**Product: four-axis SCARA robot arm, pedestal-mounted**

**Who and why**
- An automation rental firm hires robots out to packing and assembly halls by the season. Operators change often, tools snag, and arms get run into their limits. Units travel between sites.
- 400 a year.

**Work**
- Reach 800 mm, stroke 420 mm, payload 20 kg.
- Every point from 300 to 800 mm from the first axis, over ±125° from straight ahead.
- Tool end travels from 180 mm above the mounting face to 180 mm below it.
- With 2 kg: 7 m/s at the tool, 1.5 m/s in lift, 1,200°/s in roll, and 300 mm across and back with 25 mm lifts in 0.5 s.
- With 20 kg: at least 8 m/s² sideways.
- Roll ±300°. Loads of 0.3 kg m² start at 40 rad/s².
- Repeats within ±0.05 mm in plan.
- Presses down with 250 N. A held tool takes 400 N sideways.

**Hard use**
- A full-speed run past the end of travel may bend only small parts, changed on site within two hours.
- No load drops when power fails. Staff can free a stopped tool by hand.
- Position is kept through six months unplugged.

**Limits**
- 55 kg at most, and 1,000 mm above the mounting face.
- Dry halls, 5 to 40 °C, IP20, behind guards, to ISO 10218-1.

**Fits**
- Pedestal: four M12 on a 200 mm square, and two 8 mm dowels 146 mm apart, 10 mm inside the front bolts' line.
- Tools: clamp on a 25 h7 round end, 45 mm long, with an 18 mm hole right through for hoses.
- Existing cabinet with drives and controls: 220 V, 2.55 kW of motors in all, 24 V at 1 A, two 24-way round connectors (M32).
- At the outer arm, for tools: a 15-way D-sub, two 6 mm air lines and one 4 mm line.

**Design reasoning**

## What 20 kg asks of four axes

I take 20 kg at full reach, 8 m/s² sideways and 12 m/s² upward. Arm masses are estimates: 19 kg for the outer arm and 10 kg for the inner.

| Axis | Needed | Given |
|---|---|---|
| Shoulder | about 20 kg m² × 10 rad/s² = 200 N m | 153 N m rated, 395 peak |
| Elbow | about 6 kg m² × 18 rad/s² = 108 N m | 51 rated, 127 peak |
| Lift | 21.4 kg × 21.8 m/s² = 467 N; 250 N push | 360 N rated, 1,080 peak |
| Roll | 0.3 kg m² × 40 rad/s² = 12 N m | 15 rated, 30 peak |

The reducers' bearings also carry the tilt. At the elbow, 21.4 × 21.8 × 0.45 = 210 N m, plus about 35 for the arm, comes near the 258 allowed. The controller therefore limits upward acceleration to 12 m/s² with 20 kg, and to less while a lowered load is also swung in a way that adds to the tilt. The arm's share must be worked out again from its weighed mass, as only 5% is left.

## Lifting only the shaft

| Option | Result |
|---|---|
| Raise the whole arm on a column | Even 20 kg of arm plus the load needs 40 × 21.8 = 870 N, so 1.3 kW at 1.5 m/s |
| Raise a shaft at the arm's end | 467 N, 0.7 kW |

A hollow Ø25 ball screw spline does both lift and roll. One nut screws it up and down, the other turns it. Its length adds up from the lower end: 54 for the tool, 12 collar, 5 bumper, 4 overtravel, 166 from the lower stop to the top of the upper nut, 420 stroke, 4 overtravel, 5 bumper, 10 collar: 680 mm.

The 400 W lift motor gives 1.27 × 36/28 × 2π/0.025 = 410 N before losses. With a 25 mm lead, 1,704 mm/s needs 4,090 rpm at the nut.

The shaft's weakness is bending. I hold the moment at the spline nut to 50 N m. That is under 74 MPa, even counting only the metal inside the ball tracks (Ø22.6/18). Whether the notched tracks and the nut's balls bear that for life must be worked out from the maker's ratings. The lever is 85 mm plus the stroke, so a lowered load must move gently.

## Swivels without play

At 800 mm, one arc minute of play is 0.23 mm, so even a precision planetary gearbox misses ±0.05 mm. Strain wave reducers have practically none. The shoulder gets size 32, 80:1, with 1,000 W; the elbow size 25, 50:1, with 750 W. Each brings its own crossed roller bearing.

The elbow motor could sit in the base and drive through belts. That saves 2.6 kg at 350 mm, only 0.3 kg m² of 20, and adds belt stretch. It stays on its joint.

The links are 350 and 450 mm. The inner arm is a ribbed channel 90 high with 8 mm walls, closed below by a plate.

## 12:1 inside a 118 mm nose

One belt stage at 12.4:1 from an 18-tooth 5 mm pulley needs a wheel of 356 mm. Two stages fit: 26 to 104 teeth, then 18 to 56. At 30 N m the second belt pulls 30/0.0446 = 673 N of the 700 it bears, so roll peak stops there. The idler between them has a bearing below and one above both belts.

## A crash that costs a pin

A full-speed shoulder crash carries an estimated 157 J. A 3 mm rubber sleeve alone would have to push back with over 50 kN, and a cast lug could crack. So rubber takes ordinary overruns, and behind it a normalised C45 pin bends. The Ø22 pin, drilled 6.8, bends at about (22³ − 6.8³)/6 × 450 = 775 N m, with 450 MPa taken between C45's yield and breaking strength. With 30 mm of lever that is 26 kN over 6 mm. The arm ends near 145°, one degree short of the riser. A Ø14 pin does the same at the elbow.

## Twelve leads over two joints

Motors fill both swivel axes, so leads can't pass through them without hollow motors, or offset ones and more belts. They climb a riser and arch over in a Ø40 conduit to a bracket above the elbow. Rubber grips at both ends spread the twist over about 1.2 m.

A board behind the rear plate feeds the encoders from two lithium cells, each changeable while the other holds the count.

## Pieces at 400 a year

| Pieces | Material | Process and what it asks |
|---|---|---|
| Base, riser, inner arm, tray | A356, T6 | Sand cast: 1.2° draft, stock on milled faces |
| Cover | ABS V0 | Injection moulded: 3 mm wall, drafted |
| Shaft guard | ABS V0 | Extruded tube, sawn, with a turned ring cemented round its foot |
| Flanges, nose cone | 6061-T6 | Turned; locating diameters in one chucking where they must agree |
| Nut bracket, grease cap, idler housing and yoke | 6061-T6 | Milled |
| Large pulleys, idler pinion | 6061-T6 | Turned from toothed bar, hard anodised |
| Collars, stop blocks, pins, idler shaft, spacer and belt guide; idler eccentric | C45 | Turned; milled |
| Battery and brake boards | FR4 | Etched, drilled and routed |
| Rear plate, user panel, conduit brackets, pulley flanges | DC01 | Laser-cut, the brackets bent |
| Lids, belt guard | 5052 | Laser-cut |
| Motor plates; tension bars | S235 | Laser-cut and bored; sawn and drilled |
| Elbow buffer; gasket | NBR | Moulded; die-cut |

Bought: servos, reducers, screw spline, belts, motor pulleys, bearings, seals, conduit, connectors and fasteners.

## Building and servicing

1. Each swivel's motor, flange and reducer are joined on the bench and lowered in as a unit.
2. The inner arm goes on the shoulder, the tray on the elbow.
3. The spline nut and nose cone follow, then the roll motor with its idler and belts, then the lift motor with the ball nut.
4. The shaft enters from below, and the collars close its travel.
5. Harness, cover, shaft guard, riser and rear plate come last. For service the user panel is unplugged, the shaft lowered, the guard lifted off and the cover slid up the conduit; how far it rises is to be tested.

Two jobs are slow. The elbow pin lies under the roll motor's tensioner and the lift motor's plate. The lift belt and the second roll belt loop the shaft.

## Check against the brief

| Target | Verdict |
|---|---|
| 800 mm reach, 420 mm stroke, work area | Met: 259 to 800 mm, ±140° |
| Tool height ±180 mm | Met: +214, −206 |
| 7 m/s; 1.5 m/s; 1,200°/s; roll ±300° | Met by drive speeds: 8.3; 1.70; 1,500; ±360° |
| 0.5 s cycle; ±0.05 mm | To be tested |
| 20 kg at 8 m/s² | Missed low down: 8.4 at 210 mm of stroke, 4.8 at 420, with the load centred at the shaft's end; less if it hangs lower. The larger screw spline named below must cure this too |
| 0.3 kg m² at 40 rad/s² | Met with the load centred on the shaft: 12 N m, and 0.8 from the screw under 20 kg, of 15 rated |
| 250 N push | Met on the shaft's axis: 360 N rated |
| 400 N sideways | Missed: the elbow holds 127/0.45 = 282 N across the outer arm, and the shaft 99 N at full stroke. The elbow needs a larger reducer, for 400 × 0.45 = 180 N m, and the shaft a larger screw spline, for 400 × 0.505 = 202 N m at its nut; both widen the arm |
| Crash bends small parts only; two-hour repair | Missed with the elbow folded: past its keep-out, the arm would strike the cast riser before any pin, so the riser needs a renewable crush block, still to be sized, and a wider keep-out, since the 7 mm left now are too few for it. The wider arm would also use up the one degree left at the riser, so the shoulder must stop sooner; it has 15° to spare. Elsewhere to be tested, above all at the elbow |
| No dropped load | Met at rest: the lift brake holds 2 × 36/28 × 2π/0.025 = 646 N against 210, and the roll brake stops the shaft turning. Catching a moving load is to be tested |
| Freed by hand | Missed without power: the button that opens both brakes needs the cabinet's 24 V. With it, the load must be supported first, and the force to push the swivels is to be tested. A battery must back up the button's 24 V, and relays must short the lift and roll motors' windings whenever their drives are off, so that a load sinks slowly; its speed is to be tested |
| Six months' count | 0.2 mA × 4,400 h = 0.9 Ah, of about 2.4 in one AA lithium cell; to be tested |
| 55 kg | About 46 kg as drawn, to which the larger reducer and screw spline add; to be weighed |
| 1,000 mm high | Met: 894 |
| 2.55 kW; pedestal, tool, cabinet and user connections | Met: 1,000 + 750 + 2 × 400 = 2,550 W; 0.62 A at 24 V; 22 and 20 of the sockets' 24 contacts; four M12 on a 200 mm square, dowels 146 mm apart and 10 mm inside; 54 mm of Ø25 h7 under the collar, bored 18; a 15-way D-sub, two 6 mm air lines and one of 4 mm |
| IP20 | To be tested. The gap round the shaft is 12 mm at the cover, and the turning ball nut lies 38 mm down it, so a finger might get in. The shaft guard, a fixed tube on the cover, therefore reaches up to the raised shaft's top, 439 mm above the nut. The upper collar runs in it with 2 mm to spare all round, but with only about 1 mm at the bottom of the cover's own well, which must be widened if the moulding's scatter uses that up; that the tube doesn't sway against it is to be tested too. Hoses through the shaft need 420 mm of slack to follow it down the tube |
| 5 to 40 °C; ISO 10218-1 | To be tested and assessed |
| 400 a year | Processes suit it; not costed |

I accept two keep-outs. Past 120° at the elbow, folded toward the swing, each degree takes 3° off the shoulder's range. The tool also stays out of a 200 mm strip behind the base. Neither cuts into the work area asked for: at 300 mm and 125° the shaft stands 300 × sin 125° = 246 mm aside, and the strip reaches 100. The first keep-out has room to widen: at 300 mm reach it leaves the shoulder 85°, and the work area needs 38°. Conduit life under twist needs an endurance test.

The larger reducer and screw spline, the riser's crush block and wider keep-out, the earlier shoulder stop, and the release button's battery and relays aren't in the model that follows. All of them hold up its release, the reducer and the spline first, because the castings and the shaft guard depend on their size.

design.py (build123d, millimetres) builds the pieces and their assembly, and ends with product, the parts list, where each made piece names the folder of its shop programs. Its other words: bodies: what moves as one, the first standing still; joins: how the copies of a body hold; joints: a tree, each at 0 in the pose drawn; couples: gears, screws, belts and cables; cables: drawn only; order: each copy with the way it comes from, and how far; show: about six seconds of the product at work; stands: false if it is held, hung or bolted down; mounted: what a wall, door or bench holds; yearly: how many are made in a year; spec: the ratings, loads, sizes and flows of such a product; drives: what moves each axis; tools: tool points with their payload; unit: two parts of one bought reducer or screw. Part 1 of 4:

FILE: design.py
"""Four-axis SCARA robot: 800 mm reach, 420 mm stroke, 20 kg payload."""

import functools
import math

from build123d import *


# ---------------------------------------------------------------- axes
# The links are drawn about their own joint's axis, along +x, with z the height above the mounting face.
INNER_LENGTH, OUTER_LENGTH = 350, 450
J1_POSE, J2_POSE = -26.5, -55  # from straight ahead, which is -y
J1_RANGE, J2_RANGE, J4_RANGE, STROKE = 140, 145, 360, 420
STOCK, DRAFT = 2.5, 1.2  # machining stock and draft of the sand castings
FIT, PRESS = 0.02, 0.02  # play of a spigot in its H7 seat; interference of a bearing or dowel
FLANGE_PLAY, LEAD_IN = 0.15, 0.5  # a whole drive's play in its casting, which calibration takes up

# ---------------------------------------------------------------- threads, ISO metric coarse
PITCH = {3: 0.5, 4: 0.7, 5: 0.8, 6: 1, 8: 1.25, 12: 1.75}
TAP_DRILL = {3: 2.5, 4: 3.3, 5: 4.2, 6: 5, 8: 6.8, 12: 10.2}
CLEAR = {3: 3.4, 4: 4.5, 5: 5.5, 6: 6.6, 12: 13}
WASHER = {5: (5.3, 10, 1), 6: (6.4, 12, 1.6)}  # ISO 7089: bore, outside, thickness
TOOTHED_WASHER = (4.3, 8, 0.5)  # DIN 6798 A for M4, drawn flat
DRILL_POINT, COUNTERSINK_D = 140, 6.8

# ---------------------------------------------------------------- base
FOOT_HALF, FOOT_FRONT, FOOT_BACK, FOOT_T, FOOT_CORNER = 114, -105, 160, 17, 6
FOOT_BOLT_SQUARE, FOOT_BOLT_Y, FOOT_BOLT_D = 200, 10, 14  # M12 on a 200 square
FOOT_PAD_Z, FOOT_PAD_REACH, FOOT_RELIEF = 15.5, 17, 1.5
FOOT_DOWELS, FOOT_DOWEL_D, FOOT_EARTH = [(-73, -80), (73, -80)], 8, (86, -66)
COLUMN_R, HEAD_R, HEAD_FROM, HEAD_TO, BASE_TOP, BASE_BLEND, JOINT_EDGE = 78, 82, 146, 157, 219, 10, 1
BOX_HALF, BOX_BACK, BOX_TOP = 66, 234, 202  # the rear box
BASE_WALL, BASE_FLOOR, BOX_CEILING, BOX_FRAME = 8, 10, 184, 10
DRAIN_R, DRAIN_D = 42, 6.6
EARTH_SPOT_D, EARTH_SPOT_Z, EARTH_PITCH = 40, 8, 12  # a bright spot on the floor, with a screw for each earth lead
WINDOW_W, WINDOW_H, WINDOW_Z = 88, 136, 100
J1_SEAT, J1_LEDGE, J1_RECESS_D, J1_BORE, J1_RING_THREAD = 178, 157, 143, 116, 14.5
J1_HOLD_ANGLE, J1_DOWEL_ANGLE, J1_DOWEL_L, J1_DOWEL_HOLE = 15, 75, 20, 5.2  # three screws hold the drive together, and a dowel clocks it
GROMMET_D, GROMMET_T, SQUEEZE = 46, 8, 0.6  # SQUEEZE: by how much a rubber ring is drawn into its seat

# ---------------------------------------------------------------- hard stops but for the elbow's buffer
# Rubber takes a drive's peak. A crash at full speed bends a pin of normalised C45 (450 MPa) at the mouth of its socket, inside a relief; the pin is then renewed.
# Shoulder, 157 J: the pin yields at 775 N m, 30 above the block's top edge, so with 26 kN; it gives 6 mm and the arm stands at 145 degrees, 1 short of the riser.
# Elbow, 65 J: the pin yields at 206 N m, 13 above the inner arm's edge, so with 16 kN; it gives 4 mm and the arm stands at 150 degrees, 1 short of the lug.
J1_PIN = dict(d=22, press=0.05, tip=205, mouth=246, end=286, relief=32)  # diameter; its excess over the H7 socket; heights of its tip and of its socket; diameter of the relief
J2_PIN = dict(d=14, press=0.04, tip=297, mouth=325, end=355, relief=20)
PULLER_THREAD, PULLER_THREAD_L = 8, 16
J1_STOP_R, J1_STOP_AT = 110, 140.5
STOP_BLOCK_D, STOP_BLOCK_H, STOP_BLOCK_SUNK, STOP_BLOCK_FLOOR, STOP_HEAD_ROOM = 36, 17, 3, 5, 19  # the shoulder's pin meets one of two steel blocks, which are sunk into the base
BUFFER_D, BUFFER_H = 42, STOP_BLOCK_H - STOP_BLOCK_SUNK

# ---------------------------------------------------------------- riser and conduit
RISER_AF, RISER_EDGE, RISER_BORE, RISER_BEND = 54, 8, 42, 36
RISER_Y, RISER_TOP_Y, RISER_KNEE, RISER_ELBOW, RISER_TOP = 194, 35, 363, 436, 503
RISER_FLANGE_W, RISER_FLANGE_L, RISER_FLANGE_T, RISER_THREAD_L = 84, 74, 8, 20
CONDUIT_D, CONDUIT_ARCH, CONDUIT_CROWN = 40, 675, 840
GLAND_D, GLAND_THREAD, GLAND_PITCH, GLAND_THREAD_L, GLAND_BORE, GLAND_SEAT, GLAND_H = 45, 36, 1.5, 11, 30, 20, 44
INSERT_T, BUNDLE_R, CORE_R = 12, 10.6, 3.9  # nine leads lie round three
BUNDLE = {  # diameter of each lead in the conduit, and its radius and angle at the elbow
    "second air": (6, BUNDLE_R, 0), "first air": (6, BUNDLE_R, 40), "lift power": (6.5, BUNDLE_R, 80), "roll power": (6.5, BUNDLE_R, 120),
    "elbow power": (6.5, BUNDLE_R, 160), "elbow encoder": (5, BUNDLE_R, 200), "roll encoder": (5, BUNDLE_R, 240), "lift encoder": (5, BUNDLE_R, 280),
    "user wires": (6, BUNDLE_R, 320), "brakes": (5, CORE_R, 100), "earth": (3, CORE_R, 220), "small air": (4, CORE_R, 340)}

# ---------------------------------------------------------------- inner arm
SHOULDER_R, ELBOW_R, ARM_BOTTOM, ARM_TOP, ARM_EDGE = 82, 75, 224, 314, 2.5
ARM_WALL, ARM_ROOF, ARM_RIB, ARM_WEB, ARM_NODE, ARM_BAYS = 8, 9, 6, 12, 190, (60, 310)
WELL_R, J1_OPENING = 70, 84
CAP_GAP, CAP_T, CAP_RIM_R, CAP_SCREW_R, CAP_EAR_R, CAP_POCKET_D, CAP_THREAD = 4, 3, 45, 48, 4.5, 74, 7  # the grease cap's floor stands CAP_GAP over the wave generator
LID_R, LID_T, LID_SCREW_R, GASKET_T, GASKET_SQUEEZED, GASKET_HOLE = 75, 3, 66, 1, 0.8, 120
BELLY_INSET, BOSS_R, LID_THREAD = 4, 7, 9
RIB_ENDS, STOP_BOSS_R = (88, 279), 23
ELBOW_POCKET_D, ELBOW_POCKET_Z = 114, 301
MARK_D, MARK_H = 4, 3  # zero marks: two notches that line up when their joint is straight

# ---------------------------------------------------------------- outer arm: tray
TAIL_R, NOSE_R, TRAY_BOTTOM, SEAM, TRAY_EDGE = 78, 59, 329, 403, 8
TRAY_WALL, TRAY_FLOOR, TRAY_PAD, RIM = 7.5, 336, 340, 421
LIP_INSET, LIP_LEAD, LIP_NOSE_PLAY, LIP_TAIL_PLAY, LIP_FROM = 3.5, 1, 0.3, 2.5, -45
GATE_X, GATE_POCKET, GATE_POCKET_DEPTH, GATE_LAND = 145, (22, 14, 4.5), 1, 1  # the vestige of the cover's gate hangs in a pocket, behind a land that keeps the seam shut
HUB_R, HUB_BOTTOM, KEEL_W = 75, 317, 24
LUG_FROM, LUG_TO, LUG_W, LUG_BOTTOM = 171.2, 176, 17, 297  # the lug behind the elbow's buffer keeps it from turning
J2_BUFFER_X, J2_BUFFER_R, J2_BUFFER_H, J2_BUFFER_NOSE, J2_BUFFER_FLANK, J2_BUFFER_DRAFT = 160, 14, 20, 3.5, 33, 0.5  # its flanks lie flat on the inner arm
J2_PIN_BOSS_R = 16
J2_BORE, J2_FLANGE_D, J2_FLANGE_PCD, J2_FLANGE_T, J2_FLANGE_SPIGOT = 112, 134, 122, 8, 12
MOTOR_THREAD, J2_RING_THREAD, CONE_THREAD, POST_THREAD, BRACKET_THREAD, COVER_THREAD = 10, 11, 8, 15, 12, 10  # depths
LABEL_W, LABEL_FROM, LABEL_TO, LABEL_PROUD = 32, 340, 376, 1
CONE_TOP_D, CONE_TOP, CONE_END_D, CONE_END, CONE_HOLE = 113, 333, 57, 282, 28
CONE_SHOULDER, CONE_WAIST = (51, 323), (31, 297)  # radius, height
CONE_SCREW_R, NUT_BOSS_R, NUT_SEAT, NUT_SEAT_D = 44, 54, 347, 97
CONE_RECESS_D, ROLL_MARK_D, ROLL_MARK_Z, ROLL_MARK_DEPTH = 47.5, 3, 293, 1  # the roll's zero mark stands over the shaft's flat
POST_R, POST_Y, ROLL_LEDGE = 8, 52, 372

# ---------------------------------------------------------------- outer arm: cover
COVER_WALL, LEDGE_INSET, LEDGE_Z, UPPER_LEAN, ROOF_EDGE, LEDGE_EDGE = 3, 16, 539, 8.5, 6, 3
SKIRT = [(SEAM, 0), (475, 4), (547, 12.5)]  # height, inset of the bowed lower wall
SKIRT_INSIDE = [(SEAM, 2.8), (475, 6.5), (547, 15.7)]
ROOF_NOSE, ROOF_FROM, ROOF_TO, ROOF_TAIL = (515, 456), (410, 483), (300, 532), (-85, 626)  # x, height
LEDGE_LINE = [(366, 501), (133, 533), (-85, 540)]
TOWER_R, TOWER_X, TOWER_TOP, TOWER_DRAFT = 47, 106, 624, 2
SNOUT_R, SNOUT_TOP, SNOUT_DRAFT, SNOUT_HOLE = 38, 493, 6, 49
TIER_BLEND, SNOUT_BLEND = 2, 4  # at the foot of the upper tier and the tower, and of the snout
SLEEVE_END, SLEEVE_WALL, SLEEVE_ROOT = 456, 2.6, 1.5
SHAFT_GUARD_BORE, SHAFT_GUARD_WALL, SHAFT_GUARD_FOOT_D, SHAFT_GUARD_FOOT_T, SHAFT_GUARD_SCREW_R = 50, 2.5, 70, 4, 31  # the tube on the snout
POD_AT, POD_SLOPE, POD_FRONT, POD_HALF, POD_EDGE, POD_BLEND = (290, 541), 17, 341, 39, 2.5, 1.5
COVER_SCREW_X, COVER_SCREW_Z, COVER_HOLE = (7, 127, 267, 387), 408.5, 5
ROOF_SCREWS = [(x, y) for x in (-20, 20) for y in (-23, 23)]  # round the conduit's fitting, into its bracket
PANEL_FROM, PANEL_TO, PANEL_HALF, PANEL_T = -38, 47, 34, 1.5  # along the pod's slope, toward the nose
PANEL_WINDOW = (-36, 44, 24)  # from, to, half width
PANEL_SCREWS, PANEL_INSERT_D = [(u, v) for u in (-32, 40) for v in (-29, 29)], 4
PANEL_PLACES = {"socket": (36, 0), "air 4": (19, -8), "lamp": (-4, -8), "button": (-27, -8), "air 6": [(10, 13), (-15, 13)]}

# ---------------------------------------------------------------- ball screw spline, size 25
SHAFT_D, SHAFT_BORE, SHAFT_L, SHAFT_END, LEAD = 25, 18, 680, 214, 25
SHAFT_PLAIN, GROOVE_R, HELIX_START, SPLINE_TRACKS = 62, 1.8, 265, (35, 70)
COLLAR_D, COLLAR_T, COLLAR_Z, COLLAR_SCREW_R, COLLAR_SLIT, COLLAR_SEAT, COLLAR_SEAT_D = 46, 12, 268, 16.5, 1.5, 6.5, 7.5
END_COLLAR_T, END_THREAD, END_PITCH = 10, 22, 1  # the upper collar is screwed against a shoulder of the shaft
BUMPER_D, BUMPER_T, OVERTRAVEL = 44, 5, 4  # a polyurethane ring on each collar, and its free way past the stroke's end
NUT_BODY, NUT_FLANGE_D, NUT_FLANGE_T, NUT_PCD, NUT_INNER, NUT_FACE_PCD = 56, 72, 7, 64, 45, 36
SPLINE_NUT_L, SCREW_NUT_L, SPLINE_FACE = 67, 55, 366
SHAFT_SHOULDER = SHAFT_L - END_COLLAR_T
SCREW_FACE = SHAFT_END + SHAFT_SHOULDER - BUMPER_T - STROKE - OVERTRAVEL - SCREW_NUT_L  # the upper bumper stops on the ball nut
CONE_STOP = COLLAR_Z + COLLAR_T + BUMPER_T + OVERTRAVEL  # and the lower one in the nose cone
BRACKET_T, BRACKET_FROM, BRACKET_INSET, BRACKET_Y, BRACKET_X, BRACKET_DOWEL_X = 16, 349, 6, 49, (358, 400), 373
BRACKET_NOTCH_W, BRACKET_NOTCH_TO = 48, 402  # a socket spanner reaches the idler's eccentric through it, and a key its front screws
DOWEL_D, DOWEL_L, DOWEL_IN = 5, 24, 10

# ---------------------------------------------------------------- servo motors and reducers, catalogue sizes
MOTOR_80 = dict(side=80, corner=106, spigot=70, pcd=90, screw=6, ear=8, shaft=19, shaft_l=40, key=6, key_l=25, stator_bore=44)
MOTOR_60 = dict(side=60, corner=80, spigot=50, pcd=70, screw=5, ear=7, shaft=14, shaft_l=30, key=5, key_l=20, stator_bore=32)
J1_MOTOR_L, J2_MOTOR_L, BELT_MOTOR_L, BRAKE_L, ENCODER_L, SPIGOT_H = 96, 84, 68, 28, 24, 3
REDUCER_32 = dict(ratio=80, od=142, pcd=132, screw=5, ring=25, race=116, spline=110, spline_pcd=100, cup=80, height=44, teeth=16, shaft_end=28, o_rings=(118, 87))
REDUCER_25 = dict(ratio=50, od=110, pcd=102, screw=4, ring=21, race=90, spline=85, spline_pcd=77, cup=62, height=36, teeth=14, shaft_end=20, o_rings=(92, 66))
REDUCER_SCREWS, SPLINE_SCREWS, HAT_T, HAT_PILOT, CAM_WEB, CAM_WASHER_T, O_RING_CORD, O_RING_GROOVE = 12, 16, 5, 3, 6, 1.6, 1.5, 1.15
J1_FLANGE_T, J1_FLANGE_SPIGOT, MOTOR_O_RING, O_RING_WIDTH = 12, 4, 74, 2
J1_FACE = J1_SEAT + J1_FLANGE_T  # the reducers' flexspline faces
J2_FACE = TRAY_PAD - J2_FLANGE_SPIGOT
J1_OUTPUT, J2_OUTPUT = J1_FACE + REDUCER_32["height"], J2_FACE - REDUCER_25["height"]

# ---------------------------------------------------------------- belt drives, 5GT and 3GT
# back and land: the belt's faces, from its pitch line; a pulley's groove has a round root, flared flanks and rounded tips
GT5 = dict(pitch=5, back=1.3, land=0.57, depth=2, root=1.5, tip=0.5)
GT3 = dict(pitch=3, back=0.9, land=0.38, depth=1.2, root=0.9, tip=0.3)
GROOVE_FLARE, BELT_TOOTH = 10, [(0.36, 0), (0.28, 0.1), (0.14, 0.36)]  # half a belt tooth, in pitches: along the belt, and depth
LIFT_BELT = dict(GT5, teeth=134, small=28, large=36, width=15, z=404.5)  # pulls 170 N at the lift's peak, and bears 400
FIRST_BELT = dict(GT3, teeth=204, small=26, large=104, width=12, z=356.5)  # pulls 195 N at the roll's peak, and bears 240
SECOND_BELT = dict(GT5, teeth=92, small=18, large=56, width=25, z=379.5)  # pulls 673 N at the roll's peak, and bears 700
PULLEY_FLANGE, PULLEY_RIM, PULLEY_HUB, PULLEY_GRIP, PULLEY_BORE = 1.5, 5.5, 8, 4, 27  # a flange is PULLEY_RIM wider than the teeth
LIFT_PULLEY = dict(belt=LIFT_BELT, hub=51, face=SCREW_FACE - LIFT_BELT["z"], recess=0, web=4)
ROLL_PULLEY = dict(belt=SECOND_BELT, hub=60, face=SECOND_BELT["z"] - SPLINE_FACE, recess=72, web=12)
ROLL_FLANGE_R, IDLER_FLANGE_R, FLANGE_THREAD = 35.5, 44, 8  # the screws of the flanges under the belts
PLATE_L, PLATE_W, PLATE_T, PLATE_SLOT_X, PLATE_TRAVEL, BAR_X = 62, 120, 6, 20, 6, 40
ROLL_MOTOR_AHEAD = 23  # so far ahead of its place, the flange of the roll motor's pulley passes between the strands of its belt
BAR_W, BAR_H, BAR_L, JACK_Z, JACK_L, JACK_HEAD = 12, 10, 116, 4, 20, 2.8
# The idler runs in two bearings, 56 apart, with both belts between them; its sizes along x are from its axis.
# The belts pull with 656 and 192 N, which puts 373 N on the upper bearing (C 4.55 kN) and 91 N on the lower: 38,000 h at the idler's top speed of 778 rpm.
LOWER_BEARING, UPPER_BEARING, BEARING_W, SEAT_FIT = (12, 28), (10, 26), 8, 0.01  # 6001 and 6000; their inner rings sit on k5 seats
IDLER_HEEL, IDLER_TOE, IDLER_FOOT_W, IDLER_FOOT_T, IDLER_END_FROM, IDLER_END_H, IDLER_TRAVEL = -84, 75, 50, 5, 54, 14, 5  # the foot is thicker at both ends, outside the wheel
IDLER_SLOT_AT = [(-69, 15), (66, 19)]  # outside the wheel, and between the strands of the belts above
ECCENTRIC_X, ECCENTRIC_D, ECCENTRIC_H, ECCENTRIC_AF, ECCENTRIC_TOP, ECCENTRIC_BORE, ECCENTRIC_NOTCH = 68, 20, 13, 13, 20, 6.2, 27
IDLER_PAD_FROM, IDLER_PAD_TO, IDLER_PAD_W = 218, 398, 66  # what is milled flat in the tray
YOKE_W, YOKE_EYE_D, YOKE_NECK, YOKE_SCREWS, YOKE_PINS = 18, 36, 40, [(-76, -3.5), (-62, 3.5)], [(-80, 5), (-58, -5)]
IDLER_SHAFT_D, IDLER_HUB_D, IDLER_HUB_H, IDLER_LIP_D, IDLER_POCKET_D, IDLER_POCKET_Z, IDLER_WEB, IDLER_RIM_D = LOWER_BEARING[0], 38, 10, 25, 24, 337, 4, 80
GUIDE_D, GUIDE_T, GUIDE_BOSS_D, GUIDE_H, GUIDE_BORE, SPACER_D, SPACER_BORE, IDLER_THREAD_L = 35, 2, 14, 3, 10.2, 16, 12.1, 12
END_WASHER = (5.3, 15, 1.2)  # ISO 7093
PINION_PIN_D, PINION_PIN_L, PINION_PIN_R = 3, 10, 9

# ---------------------------------------------------------------- belt guard: a floor over the belts, on which the user panel's leads lie
GUARD_Z, GUARD_T, GUARD_FROM, GUARD_TO, GUARD_END_W, GUARD_WIDE, GUARD_INSET = RIM + BRACKET_T, 2, 230, 408, 84, (243, 351), 7
GUARD_SCREW_X, GUARD_SCREW_Y, GUARD_THREAD, GUARD_SPACER_D = 380, 34, 10, 8
CLIP_X, CLIP_Y, CLIP_D, CLIP_W, CLIP_T, CLIP_LEG = 268, 46, {1: 12, -1: 10}, 10, 1.2, 8  # a P-clip for the left (1) and one for the right (-1) leads; CLIP_LEG: from the loop to its screw

# ---------------------------------------------------------------- conduit bracket, rear plate and boards
SHEET_T, PORTAL_T, PORTAL_BEND = 2, 3, 3
PORTAL_X, PORTAL_FOOT_Y, PORTAL_TOP_HALF, PORTAL_LEAN, PORTAL_TOE, PORTAL_LAP = (46, 68), 62, 35, 5, 69, 28
PORTAL_TOP = TOWER_TOP - COVER_WALL
PORTAL_TOPS, PORTAL_STUDS = {1: PORTAL_TOP, -1: PORTAL_TOP - PORTAL_T}, [(35, 14), (35, -14)]  # the left half lies on the right one
PORTAL_SIDE = [(38, RIM), (76, RIM), (76, 440), (45, 606), (45, PORTAL_TOP), (-27, PORTAL_TOP), (-27, 560), (5, 462), (38, 440)]  # x, height
CONDUIT_NUT_H = 5
BRAKE_BOARD_AT, EARTH_STUD_AT = (24, 494), (20, 486)  # x, height
REAR_PLATE_W, REAR_PLATE_H, REAR_SCREW_X, REAR_SCREW_Z = 120, 164, 51, 76
REAR_PLACES = {"power": (-21, -42), "signal": (21, -42), "socket": (-16, -6), "earth": (28, -6), "air 6": [(-24, 16), (0, 16)], "air 4": (24, 16), "battery": (0, 48)}
ROUND_SOCKET_THREAD, ROUND_SOCKET_BACK, AIR_THREAD, BATTERY_SCREW_X = 32, 14, {6: 12, 4: 10}, 39
SOCKET_KEYS = {"power": [90], "signal": [45, 195]}  # angles of the keys, so that neither socket takes the other's plug
CELL_D, CELL_L, CELL_Y, TERMINAL_T, TERMINAL_L = 14.5, 50.5, (-8.5, 8.5), 0.8, 13
LAMP_THREAD, BUTTON_THREAD, CLINCH_D = 10, 12, 5.4
BATTERY_BOX, BATTERY_EAR, BATTERY_LID_T, BATTERY_LID_SCREWS = (66, 36, 17), 3, 2, [(-29.5, 0), (29.5, 0)]
DSUB_CUT, DSUB_NOSE, DSUB_NOSE_H, DSUB_SCREWS, DSUB_BACK = (28.8, 11.4), (24.7, 7.9), 6, 33.3, 12  # D-sub shell size A, 15 ways, IEC 60807-3, mounted from behind
BOARD_L, BOARD_W, BOARD_T, BOARD_HOLES, BOARD_LEAD_HOLE, STANDOFF_H, STANDOFF_D = 60, 32, 1.6, (52, 24), 6, 8, 4.2
BOARD_CORNER, BOARD_EDGE, BATTERY_HEADER = 2, BOARD_W / 2 - 1, 17
BACKUP_HEADERS = {"shoulder": (15.5, -4), "elbow": (15.5, 4), "roll": (22.5, 4), "lift": (22.5, -4)}  # on the battery board, one for each encoder
HEADERS = {"cabinet": 14, "panel": 1.5, "lift brake": -8.5, "roll brake": -17}  # along the brake board's edge


def polar(radius, count, start=0.0, centre=(0, 0)):
    return [(centre[0] + radius * math.cos(a), centre[1] + radius * math.sin(a)) for a in (math.radians(start + 360 * k / count) for k in range(count))]


def both_sides(points):
    return [(x, side * y) for x, y in points for side in (1, -1)]


def pitch_radius(belt, wheel):
    """wheel is "small" or "large"."""
    return belt[wheel] * belt["pitch"] / (2 * math.pi)


def centres(belt):
    """The distance between a belt's two pulleys."""
    r1, r2, distance = pitch_radius(belt, "small"), pitch_radius(belt, "large"), 200.0
    for _ in range(20):
        a = math.asin((r2 - r1) / distance)
        distance = (belt["teeth"] * belt["pitch"] - math.pi * (r1 + r2) - 2 * a * (r2 - r1)) / (2 * math.cos(a))
    return distance


def slope(angle):
    return math.tan(math.radians(angle))


SHAFT_AT = (OUTER_LENGTH, 0)
LIFT_MOTOR_X = OUTER_LENGTH - centres(LIFT_BELT)
IDLER_X = OUTER_LENGTH - centres(SECOND_BELT)
ROLL_MOTOR_X = IDLER_X - centres(FIRST_BELT)
FOOT_BOLTS = [(x * FOOT_BOLT_SQUARE / 2, FOOT_BOLT_Y + y * FOOT_BOLT_SQUARE / 2) for x in (-1, 1) for y in (-1, 1)]
DRAINS, FLOOR_EARTHS = polar(DRAIN_R, 4, 45), [(k * EARTH_PITCH, RISER_Y + 4) for k in (-1, 0, 1)]
J1_BUFFER_ANGLE = math.radians(J1_STOP_AT) + 2 * math.asin((J1_PIN["d"] + BUFFER_D) / 4 / J1_STOP_R)
J1_BUFFERS = [(side * J1_STOP_R * math.sin(J1_BUFFER_ANGLE), -J1_STOP_R * math.cos(J1_BUFFER_ANGLE)) for side in (-1, 1)]
RISER_SCREWS = [(x, RISER_Y + y) for x in (-35, 35) for y in (-27, 27)]
REAR_SCREWS = [(x * REAR_SCREW_X, z * REAR_SCREW_Z) for x in (-1, 1) for z in (-1, 0, 1)]
LID_SCREWS = polar(LID_SCREW_R, 4)
BELLY_SCREWS = both_sides([(50, 70), (ARM_NODE, 68), (INNER_LENGTH, 63)]) + [(INNER_LENGTH + 63, 0)]
J1_RING_SCREWS, J2_RING_SCREWS = (polar(r["pcd"] / 2, REDUCER_SCREWS) for r in (REDUCER_32, REDUCER_25))
J1_HOLD_SCREWS = polar(REDUCER_32["pcd"] / 2, 3, J1_HOLD_ANGLE)
J1_FLANGE_DOWEL, J1_BASE_DOWEL = (polar(REDUCER_32["pcd"] / 2, 1, J1_DOWEL_ANGLE - turn) for turn in (0, 90))  # the drive's x points ahead
J1_BASE_MARK, J1_ARM_MARK = [(0, HEAD_R - 1)], [(1 - SHOULDER_R, 0)]
J1_SPLINE_SCREWS = polar(REDUCER_32["spline_pcd"] / 2, SPLINE_SCREWS)
J2_SPLINE_SCREWS = polar(REDUCER_25["spline_pcd"] / 2, SPLINE_SCREWS, centre=(INNER_LENGTH, 0))
J2_FLANGE_SCREWS = polar(J2_FLANGE_PCD / 2, 8, 22.5)
PLATE_SLOTS, BAR_SCREWS = both_sides([(-PLATE_SLOT_X, POST_Y), (PLATE_SLOT_X, POST_Y)]), both_sides([(BAR_X, POST_Y)])
ROLL_POSTS, LIFT_POSTS = ([(at + x, y) for x, y in PLATE_SLOTS + BAR_SCREWS] for at in (ROLL_MOTOR_X, LIFT_MOTOR_X))
PORTAL_POSTS = both_sides([(x, PORTAL_FOOT_Y) for x in PORTAL_X])
BRACKET_SCREWS, BRACKET_DOWELS = both_sides([(x, BRACKET_Y) for x in BRACKET_X]), both_sides([(BRACKET_DOWEL_X, BRACKET_Y)])
IDLER_SLOTS = both_sides(IDLER_SLOT_AT)
IDLER_SCREWS, ECCENTRIC_AT = [(IDLER_X + x, y) for x, y in IDLER_SLOTS], (IDLER_X + ECCENTRIC_X, 0)
GUARD_REAR_SCREWS, GUARD_FRONT_SCREWS = (both_sides([(x, GUARD_SCREW_Y)]) for x in (LIFT_MOTOR_X + BAR_X, GUARD_SCREW_X))
CLIP_SCREWS = [(CLIP_X, side * (CLIP_Y - d / 2 - CLIP_LEG)) for side, d in CLIP_D.items()]
CAP_ANGLE = 1.5 * 360 / SPLINE_SCREWS  # the cap's ears lie between the heads of the spline's screws
CAP_SCREWS = polar(CAP_SCREW_R, 4, CAP_ANGLE)
NUT_SCREWS, CONE_SCREWS = polar(NUT_PCD / 2, 6, 30, SHAFT_AT), polar(CONE_SCREW_R, 3, 60, SHAFT_AT)
NUT_FACE_SCREWS = polar(NUT_FACE_PCD / 2, 4, 45)
SHAFT_GUARD_SCREWS = polar(SHAFT_GUARD_SCREW_R, 4, 45, SHAFT_AT)
ROLL_FLANGE_SCREWS, IDLER_FLANGE_SCREWS, PINION_PINS = polar(ROLL_FLANGE_R, 4), polar(IDLER_FLANGE_R, 4, 45), polar(PINION_PIN_R, 2, 90)
BOARD_SCREWS = [(x * BOARD_HOLES[0] / 2, y * BOARD_HOLES[1] / 2) for x in (-1, 1) for y in (-1, 1)]
DSUB_POSTS, BATTERY_SCREWS = [(-DSUB_SCREWS / 2, 0), (DSUB_SCREWS / 2, 0)], [(-BATTERY_SCREW_X, 0), (BATTERY_SCREW_X, 0)]
FLANK = math.asin((TAIL_R - NOSE_R) / OUTER_LENGTH)  # how the outer arm's sides close in toward the nose
GATE_PLACE = Rot(0, 0, -math.degrees(FLANK)) * Pos(GATE_X, TAIL_R)  # on the seam's left side; y points out of the wall
POD_PLANE = Plane((POD_AT[0], 0, POD_AT[1]), x_dir=(1, 0, -slope(POD_SLOPE)), z_dir=(slope(POD_SLOPE), 0, 1))
REAR_PLANE = Plane((0, BOX_BACK, WINDOW_Z), x_dir=(-1, 0, 0), z_dir=(0, 1, 0))
PANEL_PLANE, REAR_OUTSIDE = POD_PLANE.offset(PANEL_T), REAR_PLANE.offset(SHEET_T)
UP = (Align.CENTER, Align.CENTER, Align.MIN)


# ================================================================ features that the pieces share
def turned(profile, centre=(0, 0), mode=Mode.ADD):
    """Revolves (radius, z) points about an upright axis."""
    with BuildSketch(Plane.XZ) as section:
        Polygon(*profile, align=None)
    add(Pos(*centre) * revolve(section.sketch, Axis.Z, mode=Mode.PRIVATE), mode=mode)


def disc(d, z0, z1, at=((0, 0),), mode=Mode.ADD):
    with Locations(*[(x, y, min(z0, z1)) for x, y in at]):
        Cylinder(d / 2, abs(z1 - z0), align=UP, mode=mode)


def bore(d, z0, z1, at=((0, 0),)):
    disc(d, z0, z1, at, Mode.SUBTRACT)


def o_ring_groove(ring, face, floor, centre=(0, 0)):
    """Squeezes its ring by 23%, which fills 77% of it."""
    inside = (ring + O_RING_CORD - O_RING_WIDTH) / 2
    turned([(inside, face), (inside + O_RING_WIDTH, face), (inside + O_RING_WIDTH, floor), (inside, floor)], centre, Mode.SUBTRACT)


def seat(d, mouth, floor, centre=(0, 0)):
    """A bore with a lead-in at its mouth."""
    way = math.copysign(LEAD_IN, floor - mouth)
    turned([(0, mouth), (d / 2 + LEAD_IN, mouth), (d / 2, mouth + way), (d / 2, floor), (0, floor)], centre, Mode.SUBTRACT)


def drill_depth(size, depth):
    """How deep the tap drill's full diameter goes under a thread."""
    return depth + 3 * PITCH[size]


def hole_shape(d, depth, thread=0, thread_depth=0, point=DRILL_POINT):
    """A drilled hole from z = 0 downward, with its point and its thread."""
    mouth = [(thread / 2, 0), (thread / 2, -thread_depth), (d / 2, -thread_depth)] if thread else [(d / 2, 0)]
    with BuildSketch(Plane.XZ) as section:
        Polygon((0, 0), *mouth, (d / 2, -depth), (0, -depth - d / 2 / slope(point / 2)), align=None)
    return revolve(section.sketch, Axis.Z, mode=Mode.PRIVATE)


def facing(at, z, down=False):
    """Places on a level face; down is for a face that looks down."""
    return [Pos(x, y, z) * Rot(180 * down, 0, 0) for x, y in at]


def tapped(size, depth, places):
    """Blind tapped holes into the faces at these places."""
    shape = hole_shape(TAP_DRILL[size], drill_depth(size, depth), size, depth)
    add([place * shape for place in places], mode=Mode.SUBTRACT)


def dowel_holes(d, depth, places):
    add([place * hole_shape(d, depth) for place in places], mode=Mode.SUBTRACT)


def countersunk(at, z, down=False):
    """Holes for M3 countersunk screws, ISO 10642."""
    with Locations(*facing(at, z, down)):
        CounterSinkHole(CLEAR[3] / 2, COUNTERSINK_D / 2, depth=LID_T + 1, counter_sink_angle=90)


def prism(sketch, z0, z1, mode=Mode.ADD):
    return extrude(Pos(0, 0, z0) * sketch, amount=z1 - z0, dir=(0, 0, 1), mode=mode)


def drafted(sketch, z0, z1, draft=DRAFT, edge=0.0):
    """A solid that has the sketch's outline at z0 and narrows toward z1, where its edge is rounded."""
    solids = []
    for face in sketch.faces():
        solid = Solid.extrude_taper(face if face.normal_at().Z > 0 else -face, (0, 0, abs(z1 - z0)), draft)
        if edge:
            solid = solid.fillet(edge, solid.faces().sort_by(Axis.Z)[-1].edges())
        solids.append(Pos(0, 0, z0) * (solid if z1 > z0 else solid.mirror(Plane.XY)))
    return solids


def round_plan(r, centre=(0, 0)):
    with BuildSketch() as plan:
        with Locations(centre):
            Circle(r)
    return plan.sketch


def link_plan(r0, r1, length, inset=0.0):
    """Two circles, at x = 0 and x = length, and their tangents."""
    s = (r0 - r1) / length
    c, r0, r1 = math.sqrt(1 - s * s), r0 - inset, r1 - inset
    with BuildSketch() as plan:
        with BuildLine():
            ThreePointArc((r0 * s, r0 * c), (-r0, 0), (r0 * s, -r0 * c))
            Line((r0 * s, -r0 * c), (length + r1 * s, -r1 * c))
            ThreePointArc((length + r1 * s, -r1 * c), (length + r1, 0), (length + r1 * s, r1 * c))
            Line((length + r1 * s, r1 * c), (r0 * s, r0 * c))
        make_face()
    return plan.sketch


def corners(sketch):
    """The vertices at which the outline of a sketch in the making kinks."""
    found = []
    for vertex in sketch.vertices():
        point = Vector(vertex)
        ways = [e.tangent_at(t) for e in sketch.edges() for t in (0, 1) if (e.position_at(t) - point).length < 1e-5]
        if len(ways) == 2 and abs(ways[0].dot(ways[1])) < 0.9999:
            found.append(vertex)
    return found


def ridged(half, low, high):
    """A section across the parting plane x = 0: from low to high at its sides, and further by the draft in the middle."""
    rise = half * slope(DRAFT)
    return [(-half, low), (0, low - rise), (half, low), (half, high), (0, high + rise), (-half, high)]


def inner_plan(inset=0.0):
    return link_plan(SHOULDER_R, ELBOW_R, INNER_LENGTH, inset)


def outer_plan(inset=0.0):
    return link_plan(TAIL_R, NOSE_R, OUTER_LENGTH, inset)


# ================================================================ base
def pedestal_plan(inset, back):
    with BuildSketch() as plan:
        Circle(COLUMN_R - inset)
        Rectangle(2 * (BOX_HALF - inset), back, align=(Align.CENTER, Align.MIN))
        fillet([v for v in corners(plan) if v.Y < COLUMN_R], 20 + inset)
    return plan.sketch


def foot_plan():
    with BuildSketch() as plan:
        Polygon(*ridged(FOOT_HALF, FOOT_FRONT, FOOT_BACK), align=None)
        fillet([v for v in plan.vertices() if abs(v.X) > 1], FOOT_CORNER)
    return plan.sketch


@functools.cache
def base_blank():
    """The base's outside as cast; the mould parts at x = 0."""
    with BuildSketch() as foot:
        add(foot_plan())
        Rectangle(2 * BOX_HALF, BOX_BACK, align=(Align.CENTER, Align.MIN))
    with BuildPart() as head:
        turned([(0, HEAD_FROM), (COLUMN_R, HEAD_FROM), (HEAD_R, HEAD_TO), (HEAD_R, BASE_TOP + 10), (0, BASE_TOP + 10)])
        with BuildSketch(Plane.XZ):
            Polygon(*ridged(HEAD_R + 1, 0, BASE_TOP + STOCK), align=None)
        extrude(amount=HEAD_R + 1, both=True, mode=Mode.INTERSECT)
    with BuildPart() as blank:
        with BuildSketch(Plane.XZ):
            Polygon(*ridged(FOOT_HALF + 1, -20, FOOT_T), align=None)
        extrude(amount=300, both=True)
        prism(pedestal_plan(0, 300), 0, BASE_TOP)
        root = [e for e in blank.edges() if abs(e.center().Z - FOOT_T - 1) < 2 and abs(e.center().X) < COLUMN_R + 1 and e.center().Y < 290 and e.bounding_box().min.Y > -COLUMN_R - 1]
        fillet(root, BASE_BLEND)
        prism(foot.sketch, -30, BASE_TOP, Mode.INTERSECT)
        with BuildSketch(Plane.XZ):
            Polygon(*ridged(FOOT_HALF + 2, 1 - STOCK, BOX_TOP + STOCK - 1), align=None)
        extrude(amount=300, both=True, mode=Mode.INTERSECT)
        add(head.part)
    return blank.part


@functools.cache
def base_core():
    """The room in the base, open at the top and at the rear"""
    with BuildSketch() as plan:
        add(pedestal_plan(BASE_WALL, BOX_BACK - BOX_FRAME))
        fillet(plan.vertices().group_by(Axis.Y)[-1], 4)
    with BuildPart() as core:
        prism(plan.sketch, BASE_FLOOR, BOX_CEILING)
        with Locations((0, 0, J1_LEDGE)):
            Box(2 * HEAD_R, 2 * (HEAD_R - 4), BOX_CEILING, align=UP, mode=Mode.SUBTRACT)
        fillet(core.edges().filter_by(lambda e: e.bounding_box().size.Z < 0.01 or e.center().Z > J1_LEDGE and e.center().Y < HEAD_R), 3)
        disc(J1_BORE - 2 * STOCK, J1_LEDGE - 1, BASE_TOP)
        add(drafted(round_plan(J1_RECESS_D / 2 - STOCK), BASE_TOP + 10, J1_SEAT + STOCK, edge=2.5))
        with BuildSketch(REAR_PLANE.offset(-BOX_FRAME - 2)):
            RectangleRounded(WINDOW_W, WINDOW_H, 8)
        extrude(amount=BOX_FRAME + 3)
    return core.part


def foot_pad(x, y):
    """The corner that is milled flat under a hold-down bolt."""
    with BuildSketch() as pad:
        with Locations((x + math.copysign(40 - FOOT_PAD_REACH, x), y)):
            RectangleRounded(80, 2 * FOOT_PAD_REACH, 10)
        if y < 0:
            with Locations((x + math.copysign(40 - FOOT_PAD_REACH, x), y - FOOT_PAD_REACH)):
                RectangleRounded(80, 2 * FOOT_PAD_REACH, 10)
            with Locations((x + math.copysign(40 - FOOT_PAD_REACH, x), y - FOOT_PAD_REACH / 2)):
                Rectangle(80, FOOT_PAD_REACH)
    return pad.sketch


def make_base():
    with BuildPart() as base:
        add(base_blank())
        add(base_core(), mode=Mode.SUBTRACT)
        # mounting face, relieved down the middle
        bore(600, -10, 0)
        Box(2 * BOX_HALF + 0.4, 600, 2 * FOOT_RELIEF, mode=Mode.SUBTRACT)
        for x, y in FOOT_BOLTS:
            prism(foot_pad(x, y), FOOT_PAD_Z, FOOT_PAD_Z + 10, Mode.SUBTRACT)
        bore(FOOT_BOLT_D, 0, 30, FOOT_BOLTS)
        bore(FOOT_DOWEL_D, 0, 30, FOOT_DOWELS)
        bore(6, 0, 30, [FOOT_EARTH])
        bore(DRAIN_D, 0, BASE_FLOOR, DRAINS)
        bore(EARTH_SPOT_D, EARTH_SPOT_Z, BASE_FLOOR + 1, [(0, RISER_Y)])
        bore(4, 0, BASE_FLOOR, FLOOR_EARTHS)
        # seat of the shoulder drive
        bore(2 * HEAD_R + 10, BASE_TOP, BASE_TOP + 10)
        turned([(HEAD_R - JOINT_EDGE, BASE_TOP), (HEAD_R + JOINT_EDGE, BASE_TOP), (HEAD_R + JOINT_EDGE, BASE_TOP - 2 * JOINT_EDGE)], mode=Mode.SUBTRACT)
        bore(MARK_D, BASE_TOP - MARK_H, BASE_TOP, J1_BASE_MARK)
        seat(J1_RECESS_D, BASE_TOP, J1_SEAT)
        seat(J1_BORE, J1_SEAT, J1_LEDGE - 1)
        tapped(5, J1_RING_THREAD, facing(J1_RING_SCREWS, J1_SEAT))
        dowel_holes(DOWEL_D - PRESS, DOWEL_IN + 2, facing(J1_BASE_DOWEL, J1_SEAT))
        # top of the rear box: riser and shoulder buffers
        with BuildSketch(Plane.XY.offset(BOX_TOP)):
            Circle(300)
            Circle(HEAD_R + 0.2, mode=Mode.SUBTRACT)
        extrude(amount=10, mode=Mode.SUBTRACT)
        bore(RISER_BORE, BOX_CEILING - 1, BOX_TOP, [(0, RISER_Y)])
        bore(GROMMET_D, BOX_TOP - GROMMET_T, BOX_TOP, [(0, RISER_Y)])
        bore(6, BOX_CEILING - 3, BOX_TOP, RISER_SCREWS)
        bore(12, BOX_CEILING - 3, BOX_TOP, J1_BUFFERS)
        for at in J1_BUFFERS:
            seat(STOP_BLOCK_D, BOX_TOP, BOX_TOP - STOP_BLOCK_SUNK, at)
        # screws of the rear plate
        with Locations(REAR_PLANE.location):
            with Locations(*[(x, y, -BOX_FRAME - 3) for x, y in REAR_SCREWS]):
                Cylinder(2, BOX_FRAME + 3, align=UP, mode=Mode.SUBTRACT)
    return base.part


def riser_path(low, high):
    points = [(0, RISER_Y, low), (0, RISER_Y, RISER_KNEE), (0, RISER_TOP_Y, RISER_ELBOW), (0, RISER_TOP_Y, high)]
    with BuildLine() as path:
        FilletPolyline(*points, radius=RISER_BEND)
    return path.wire()


def riser_flange_plan():
    with BuildSketch() as plan:
        Polygon(*ridged(RISER_FLANGE_W / 2, RISER_Y - RISER_FLANGE_L / 2, RISER_Y + RISER_FLANGE_L / 2), align=None)
        fillet([v for v in plan.vertices() if abs(v.X) > 1], 6)
    return plan.sketch


def riser_section(y):
    with BuildSketch() as section:
        with Locations((0, y)):
            RegularPolygon(RISER_AF / 2, 6, major_radius=False, rotation=30)
        fillet(section.vertices(), RISER_EDGE)
    return section.sketch


@functools.cache
def riser_blank():
    """The riser's outside as cast; the mould parts at x = 0."""
    with BuildPart() as flange:
        with BuildSketch(Plane.XY.offset(BOX_TOP - 10)):
            add(riser_flange_plan())
        extrude(amount=30)
        with BuildSketch(Plane.XZ):
            Polygon(*ridged(RISER_FLANGE_W / 2 + 1, BOX_TOP - STOCK, BOX_TOP + RISER_FLANGE_T + 1.5), align=None)
        extrude(amount=-300, mode=Mode.INTERSECT)
    with BuildPart() as blank:
        with BuildSketch(Plane.XY.offset(BOX_TOP)):
            add(riser_section(RISER_Y))
        sweep(path=riser_path(BOX_TOP, RISER_TOP + 10))
        with BuildSketch(Plane.XZ):
            Polygon(*ridged(RISER_AF, 0, RISER_TOP + STOCK - 0.5), align=None)
        extrude(amount=-300, mode=Mode.INTERSECT)
        add(flange.part)
        fillet([e for e in blank.edges() if 0 < e.center().Z - BOX_TOP - RISER_FLANGE_T < 3 and math.dist(tuple(e.center())[:2], (0, RISER_Y)) < RISER_AF * 0.6 and e.bounding_box().size.Z < 1], 3)
    return blank.part


@functools.cache
def riser_core():
    """The cable way through the riser, necked for the conduit's thread"""
    neck = RISER_TOP - GLAND_THREAD_L - 12
    with BuildPart() as core:
        with BuildSketch(Plane.XY.offset(BOX_TOP - 30)):
            with Locations((0, RISER_Y)):
                Circle(RISER_BORE / 2)
        sweep(path=riser_path(BOX_TOP - 30, neck))
        turned([(0, neck), (RISER_BORE / 2, neck), (GLAND_BORE / 2, neck + 12), (GLAND_BORE / 2, RISER_TOP + 30), (0, RISER_TOP + 30)], (0, RISER_TOP_Y))
    return core.part


def make_riser():
    with BuildPart() as riser:
        add(riser_blank())
        add(riser_core(), mode=Mode.SUBTRACT)
        bore(200, BOX_TOP - 10, BOX_TOP, [(0, RISER_Y)])
        with Locations(*[(side * (RISER_AF / 2 + 21), RISER_Y, BOX_TOP + RISER_FLANGE_T) for side in (-1, 1)]):
            Box(40, 100, 4, align=UP, mode=Mode.SUBTRACT)
        bore(CLEAR[6], BOX_TOP, BOX_TOP + 12, RISER_SCREWS)
        bore(100, RISER_TOP, RISER_TOP + 10, [(0, RISER_TOP_Y)])
        bore(GLAND_THREAD, RISER_TOP - RISER_THREAD_L, RISER_TOP, [(0, RISER_TOP_Y)])
    return riser.part


# ================================================================ inner arm
def arm_bays():
    """The pockets between the ribs, which form a diamond"""
    with BuildSketch() as bays:
        add(inner_plan(ARM_WALL))
        with Locations((ARM_BAYS[0], 0)):
            Rectangle(ARM_BAYS[1] - ARM_BAYS[0], 2 * SHOULDER_R, align=(Align.MIN, Align.CENTER), mode=Mode.INTERSECT)
        Circle(WELL_R + ARM_WALL, mode=Mode.SUBTRACT)
        with Locations((INNER_LENGTH, 0)):
            Circle(ELBOW_R, mode=Mode.SUBTRACT)
        for end in RIB_ENDS:
            for x, y in both_sides([(ARM_NODE, SHOULDER_R - 16)]):
                with Locations(Pos((x + end) / 2, y / 2) * Rot(0, 0, math.degrees(math.atan2(y, x - end)))):
                    Rectangle(math.hypot(x - end, y) + 22, ARM_RIB, mode=Mode.SUBTRACT)
        with Locations((J1_STOP_R, 0)):
            Circle(STOP_BOSS_R, mode=Mode.SUBTRACT)
    rounded = [offset(offset(face, -7, mode=Mode.PRIVATE), 7, mode=Mode.PRIVATE) for face in bays.faces() if face.area > 1000]
    return Sketch([face for bay in rounded for face in bay.faces()])


def bossed_well(radius, centre, screws):
    """A round well with a boss for each screw of its lid."""
    with BuildSketch() as well:
        with Locations(centre):
            Circle(radius)
        with Locations(*screws):
            Circle(BOSS_R, mode=Mode.SUBTRACT)
        offset(amount=-7)
        offset(amount=7)
    return well.sketch

@functools.cache
def inner_arm_pockets():
    """What the core forms from below: the bays, the shoulder's pilot and the elbow's well"""
    low, elbow = ARM_BOTTOM - STOCK, (INNER_LENGTH, 0)
    return [*drafted(arm_bays(), low, ARM_TOP - ARM_ROOF, edge=4),
            *drafted(round_plan(REDUCER_32["spline"] / 2 - STOCK), low, J1_OUTPUT - STOCK, edge=2),
            *drafted(bossed_well(ELBOW_R - ARM_WALL, elbow, BELLY_SCREWS[-3:]), low, J2_OUTPUT - ARM_WEB - STOCK, edge=4)]


@functools.cache
def inner_arm_blank():
    """The inner arm as cast: a ribbed channel that is open below; the mould parts along its lower edge."""
    elbow = (INNER_LENGTH, 0)
    with BuildPart() as blank:
        add(drafted(inner_plan(), ARM_BOTTOM - STOCK, ARM_TOP, edge=ARM_EDGE))
        add(drafted(bossed_well(WELL_R, (0, 0), LID_SCREWS), ARM_TOP, J1_OUTPUT + ARM_WEB + STOCK, edge=3), mode=Mode.SUBTRACT)
        add(drafted(round_plan(ELBOW_POCKET_D / 2 - STOCK, elbow), ARM_TOP, ELBOW_POCKET_Z + STOCK, edge=2), mode=Mode.SUBTRACT)
        add(drafted(round_plan(REDUCER_25["spline"] / 2 - STOCK, elbow), ARM_TOP, J2_OUTPUT + STOCK, edge=2), mode=Mode.SUBTRACT)
        add(inner_arm_pockets(), mode=Mode.SUBTRACT)
    return blank.part


def belly_plan(play=0.0):
    with BuildSketch() as plan:
        add(inner_plan(BELLY_INSET + play))
        with Locations((INNER_LENGTH, 0)):
            Rectangle(2 * (INNER_LENGTH - 45 - play), 2 * SHOULDER_R, mode=Mode.INTERSECT)
        Circle(WELL_R + ARM_WALL - BELLY_INSET + play, mode=Mode.SUBTRACT)
        fillet(corners(plan), 7 - play)
    return plan.sketch


def make_inner_arm():
    elbow = (INNER_LENGTH, 0)
    with BuildPart() as underside:  # the stock, and a chamfer round the lower edge
        prism(inner_plan(-5), ARM_BOTTOM - 10, ARM_BOTTOM + JOINT_EDGE)
        add(drafted(inner_plan(), ARM_BOTTOM + JOINT_EDGE, ARM_BOTTOM, 45), mode=Mode.SUBTRACT)
    with BuildPart() as arm:
        add(inner_arm_blank())
        add(underside.part, mode=Mode.SUBTRACT)
        bore(MARK_D, ARM_BOTTOM, ARM_BOTTOM + MARK_H, J1_ARM_MARK)
        prism(belly_plan(), ARM_BOTTOM, ARM_BOTTOM + LID_T, Mode.SUBTRACT)
        tapped(3, LID_THREAD, facing(BELLY_SCREWS, ARM_BOTTOM + LID_T, True))
        bore(J1_PIN["relief"], ARM_BOTTOM, J1_PIN["mouth"], [(J1_STOP_R, 0)])
        seat(J1_PIN["d"], J1_PIN["mouth"], J1_PIN["end"], (J1_STOP_R, 0))
        # shoulder: pilot and screws of the circular spline, grease opening and its cap, seat of the lid
        seat(REDUCER_32["spline"], ARM_BOTTOM, J1_OUTPUT)
        seat(J1_OPENING, J1_OUTPUT + ARM_WEB, J1_OUTPUT)
        bore(REDUCER_32["spline_pcd"] + 11, J1_OUTPUT + ARM_WEB, J1_OUTPUT + ARM_WEB + 10)
        bore(CLEAR[5], J1_OUTPUT, J1_OUTPUT + ARM_WEB, J1_SPLINE_SCREWS)
        tapped(3, CAP_THREAD, facing(CAP_SCREWS, J1_OUTPUT + ARM_WEB))
        bore(2 * LID_R + 0.6, ARM_TOP - LID_T - GASKET_SQUEEZED, ARM_TOP)
        tapped(3, LID_THREAD, facing(LID_SCREWS, ARM_TOP - LID_T - GASKET_SQUEEZED))
        # elbow
        seat(ELBOW_POCKET_D, ARM_TOP, ELBOW_POCKET_Z, elbow)
        seat(REDUCER_25["spline"], ELBOW_POCKET_Z, J2_OUTPUT, elbow)
        o_ring_groove(REDUCER_25["o_rings"][1], J2_OUTPUT, J2_OUTPUT - O_RING_GROOVE, elbow)
        bore(REDUCER_25["spline_pcd"] + 13, J2_OUTPUT - ARM_WEB - 10, J2_OUTPUT - ARM_WEB, [elbow])
        bore(CLEAR[4], J2_OUTPUT - ARM_WEB, J2_OUTPUT, J2_SPLINE_SCREWS)
        bore(MARK_D, ARM_TOP - MARK_H, ARM_TOP, both_sides([(INNER_LENGTH, ELBOW_R - 2)]))
    return arm.part


CAP_DEPTH = ARM_WEB + 2 - CAP_GAP  # the wave generator ends 2 under the reducer's output face


def grease_cap_plan():
    with BuildSketch() as plan:
        Circle(CAP_RIM_R)
        with Locations(*polar(CAP_SCREW_R, 4, 45)):
            Circle(CAP_EAR_R)
        fillet(corners(plan), 4.5)
    return plan.sketch


def make_grease_cap():
    """Plugs the opening over the shoulder's wave generator; the gap under it is packed with grease. z = 0 is its seat."""
    r = (J1_OPENING - FLANGE_PLAY) / 2
    with BuildPart() as cap:
        prism(grease_cap_plan(), 0, CAP_T)
        turned(chamfered([(0, -CAP_DEPTH), (r, -CAP_DEPTH), (r, 0), (0, 0)], (1,)))
        bore(CAP_POCKET_D, CAP_T - CAP_DEPTH, CAP_T)
        bore(CLEAR[3], 0, CAP_T, polar(CAP_SCREW_R, 4, 45))
    return cap.part


# ================================================================ outer arm: tray
def post_plan(x0, x1, y, radius=POST_R):
    """A boss that stands out from the tray's wall round the screws from x0 to x1."""
    with BuildSketch() as plan:
        with Locations(((x0 + x1) / 2, y + math.copysign(20 - radius, y))):
            RectangleRounded(x1 - x0 + 2 * radius, 40, radius - 0.1)
    return plan.sketch


def floor_pad(plan, top, draft):
    """A pad that rises from the tray's floor with a fillet round its foot."""
    foot = TRAY_FLOOR - 0.3
    with BuildPart() as pad:
        prism(outer_plan(-20), foot - 2, foot)
        add(drafted(plan, TRAY_FLOOR - 1, top, draft))
        fillet([edge for wire in pad.faces().sort_by(SortBy.AREA)[-2].inner_wires() for edge in wire.edges()], 3)
    return pad.part


def motor_posts(at):
    return [post_plan(at + x0, at + x1, side * POST_Y) for x0, x1 in ((-PLATE_SLOT_X, -PLATE_SLOT_X), (PLATE_SLOT_X, BAR_X)) for side in (1, -1)]


@functools.cache
def tray_hollow():
    """What the core forms: the room in the tray, round its posts and pads, and the two bores"""
    top = RIM + STOCK
    with BuildSketch() as plan:
        add(outer_plan(TRAY_WALL))
        add(motor_posts(LIFT_MOTOR_X), mode=Mode.SUBTRACT)
        add([post_plan(*PORTAL_X, side * PORTAL_FOOT_Y, BOSS_R) for side in (1, -1)], mode=Mode.SUBTRACT)
        add([post_plan(*BRACKET_X, side * BRACKET_Y, BOSS_R) for side in (1, -1)], mode=Mode.SUBTRACT)
        offset(amount=-5.5)
        offset(amount=5.5)
    with BuildSketch() as pad:
        with Locations((IDLER_PAD_FROM + 6, 0)):  # it runs into the nut's boss
            RectangleRounded(IDLER_PAD_TO - IDLER_PAD_FROM + 12, IDLER_FOOT_W + 6, 10, align=(Align.MIN, Align.CENTER))
    with BuildPart() as hollow:
        add(drafted(plan.sketch, top, TRAY_FLOOR, edge=3))
        for post in motor_posts(ROLL_MOTOR_X):
            add(drafted(offset(post, 0.8, mode=Mode.PRIVATE), TRAY_FLOOR - 1, ROLL_LEDGE + STOCK), mode=Mode.SUBTRACT)
        add(floor_pad(round_plan(J2_FLANGE_D / 2 + 4), TRAY_PAD + STOCK, 10), mode=Mode.SUBTRACT)
        add(floor_pad(pad.sketch, TRAY_PAD + STOCK, 10), mode=Mode.SUBTRACT)
        add(floor_pad(round_plan(J2_PIN_BOSS_R, (J2_BUFFER_X, 0)), J2_PIN["end"], 3), mode=Mode.SUBTRACT)
        add(floor_pad(round_plan(NUT_BOSS_R, SHAFT_AT), NUT_SEAT + STOCK, 3), mode=Mode.SUBTRACT)
        add(drafted(round_plan(J2_BORE / 2 - STOCK), TRAY_PAD + 10, HUB_BOTTOM))
        add(drafted(round_plan(NUT_BODY / 2 - STOCK, SHAFT_AT), NUT_SEAT + 10, TRAY_BOTTOM))
    return hollow.part


@functools.cache
def tray_blank():
    """The tray as cast; the mould parts at the cover's seam."""
    with BuildSketch() as keel:
        with Locations(((LUG_TO + HUB_R - 20) / 2, 0)):
            RectangleRounded(LUG_TO - HUB_R + 21, KEEL_W, 4)
    with BuildSketch() as lug:
        with Locations((LUG_TO, 0)):
            RectangleRounded(LUG_TO - LUG_FROM + STOCK, LUG_W, 2, align=(Align.MAX, Align.CENTER))
    with BuildPart() as blank:
        add(drafted(outer_plan(), SEAM, TRAY_BOTTOM, edge=TRAY_EDGE))
        add(drafted(outer_plan(), SEAM, RIM + STOCK))
        add(drafted(keel.sketch, TRAY_BOTTOM + 1, HUB_BOTTOM))
        fillet(blank.faces().filter_by(Plane.XY).sort_by(Axis.Z)[1].inner_wires()[0].edges(), 3)
        add(drafted(round_plan(HUB_R + 1), TRAY_FLOOR + 4, HUB_BOTTOM, edge=4))
        add(drafted(lug.sketch, HUB_BOTTOM, LUG_BOTTOM))
        # the flat for the warning label on the nose
        with BuildSketch(Plane.YZ.offset(OUTER_LENGTH + NOSE_R + LABEL_PROUD)):
            with Locations((0, (LABEL_FROM + LABEL_TO) / 2)):
                RectangleRounded(LABEL_W, LABEL_TO - LABEL_FROM, 3)
        extrude(amount=-7)
        add(tray_hollow(), mode=Mode.SUBTRACT)
    return blank.part


def cover_screws():
    """Where each screw's head bears on the cover, z pointing out of the wall."""
    lean, places = math.radians(1.7), []
    for x in COVER_SCREW_X:
        for side in (1, -1):
            out = Vector(math.sin(FLANK) * math.cos(lean), side * math.cos(FLANK) * math.cos(lean), math.sin(lean))
            half = (TAIL_R - (COVER_SCREW_Z - SEAM) * math.tan(lean) - x * math.sin(FLANK)) / math.cos(FLANK)
            places.append(Plane((x, side * half, COVER_SCREW_Z), z_dir=out).location)
    return places


def lip_plan():
    """Close on the cover's nose and long walls. The moulding's length scatters by 1.5 either way, all of which goes to the tail."""
    return Pos(LIP_TAIL_PLAY, 0) * link_plan(TAIL_R, NOSE_R, OUTER_LENGTH - LIP_TAIL_PLAY - LIP_NOSE_PLAY, LIP_INSET)


def gate_pocket_plan():
    with BuildSketch() as plan:
        with Locations(GATE_PLACE * Pos(0, -GATE_LAND)):
            RectangleRounded(*GATE_POCKET, align=(Align.CENTER, Align.MAX))
    return plan.sketch
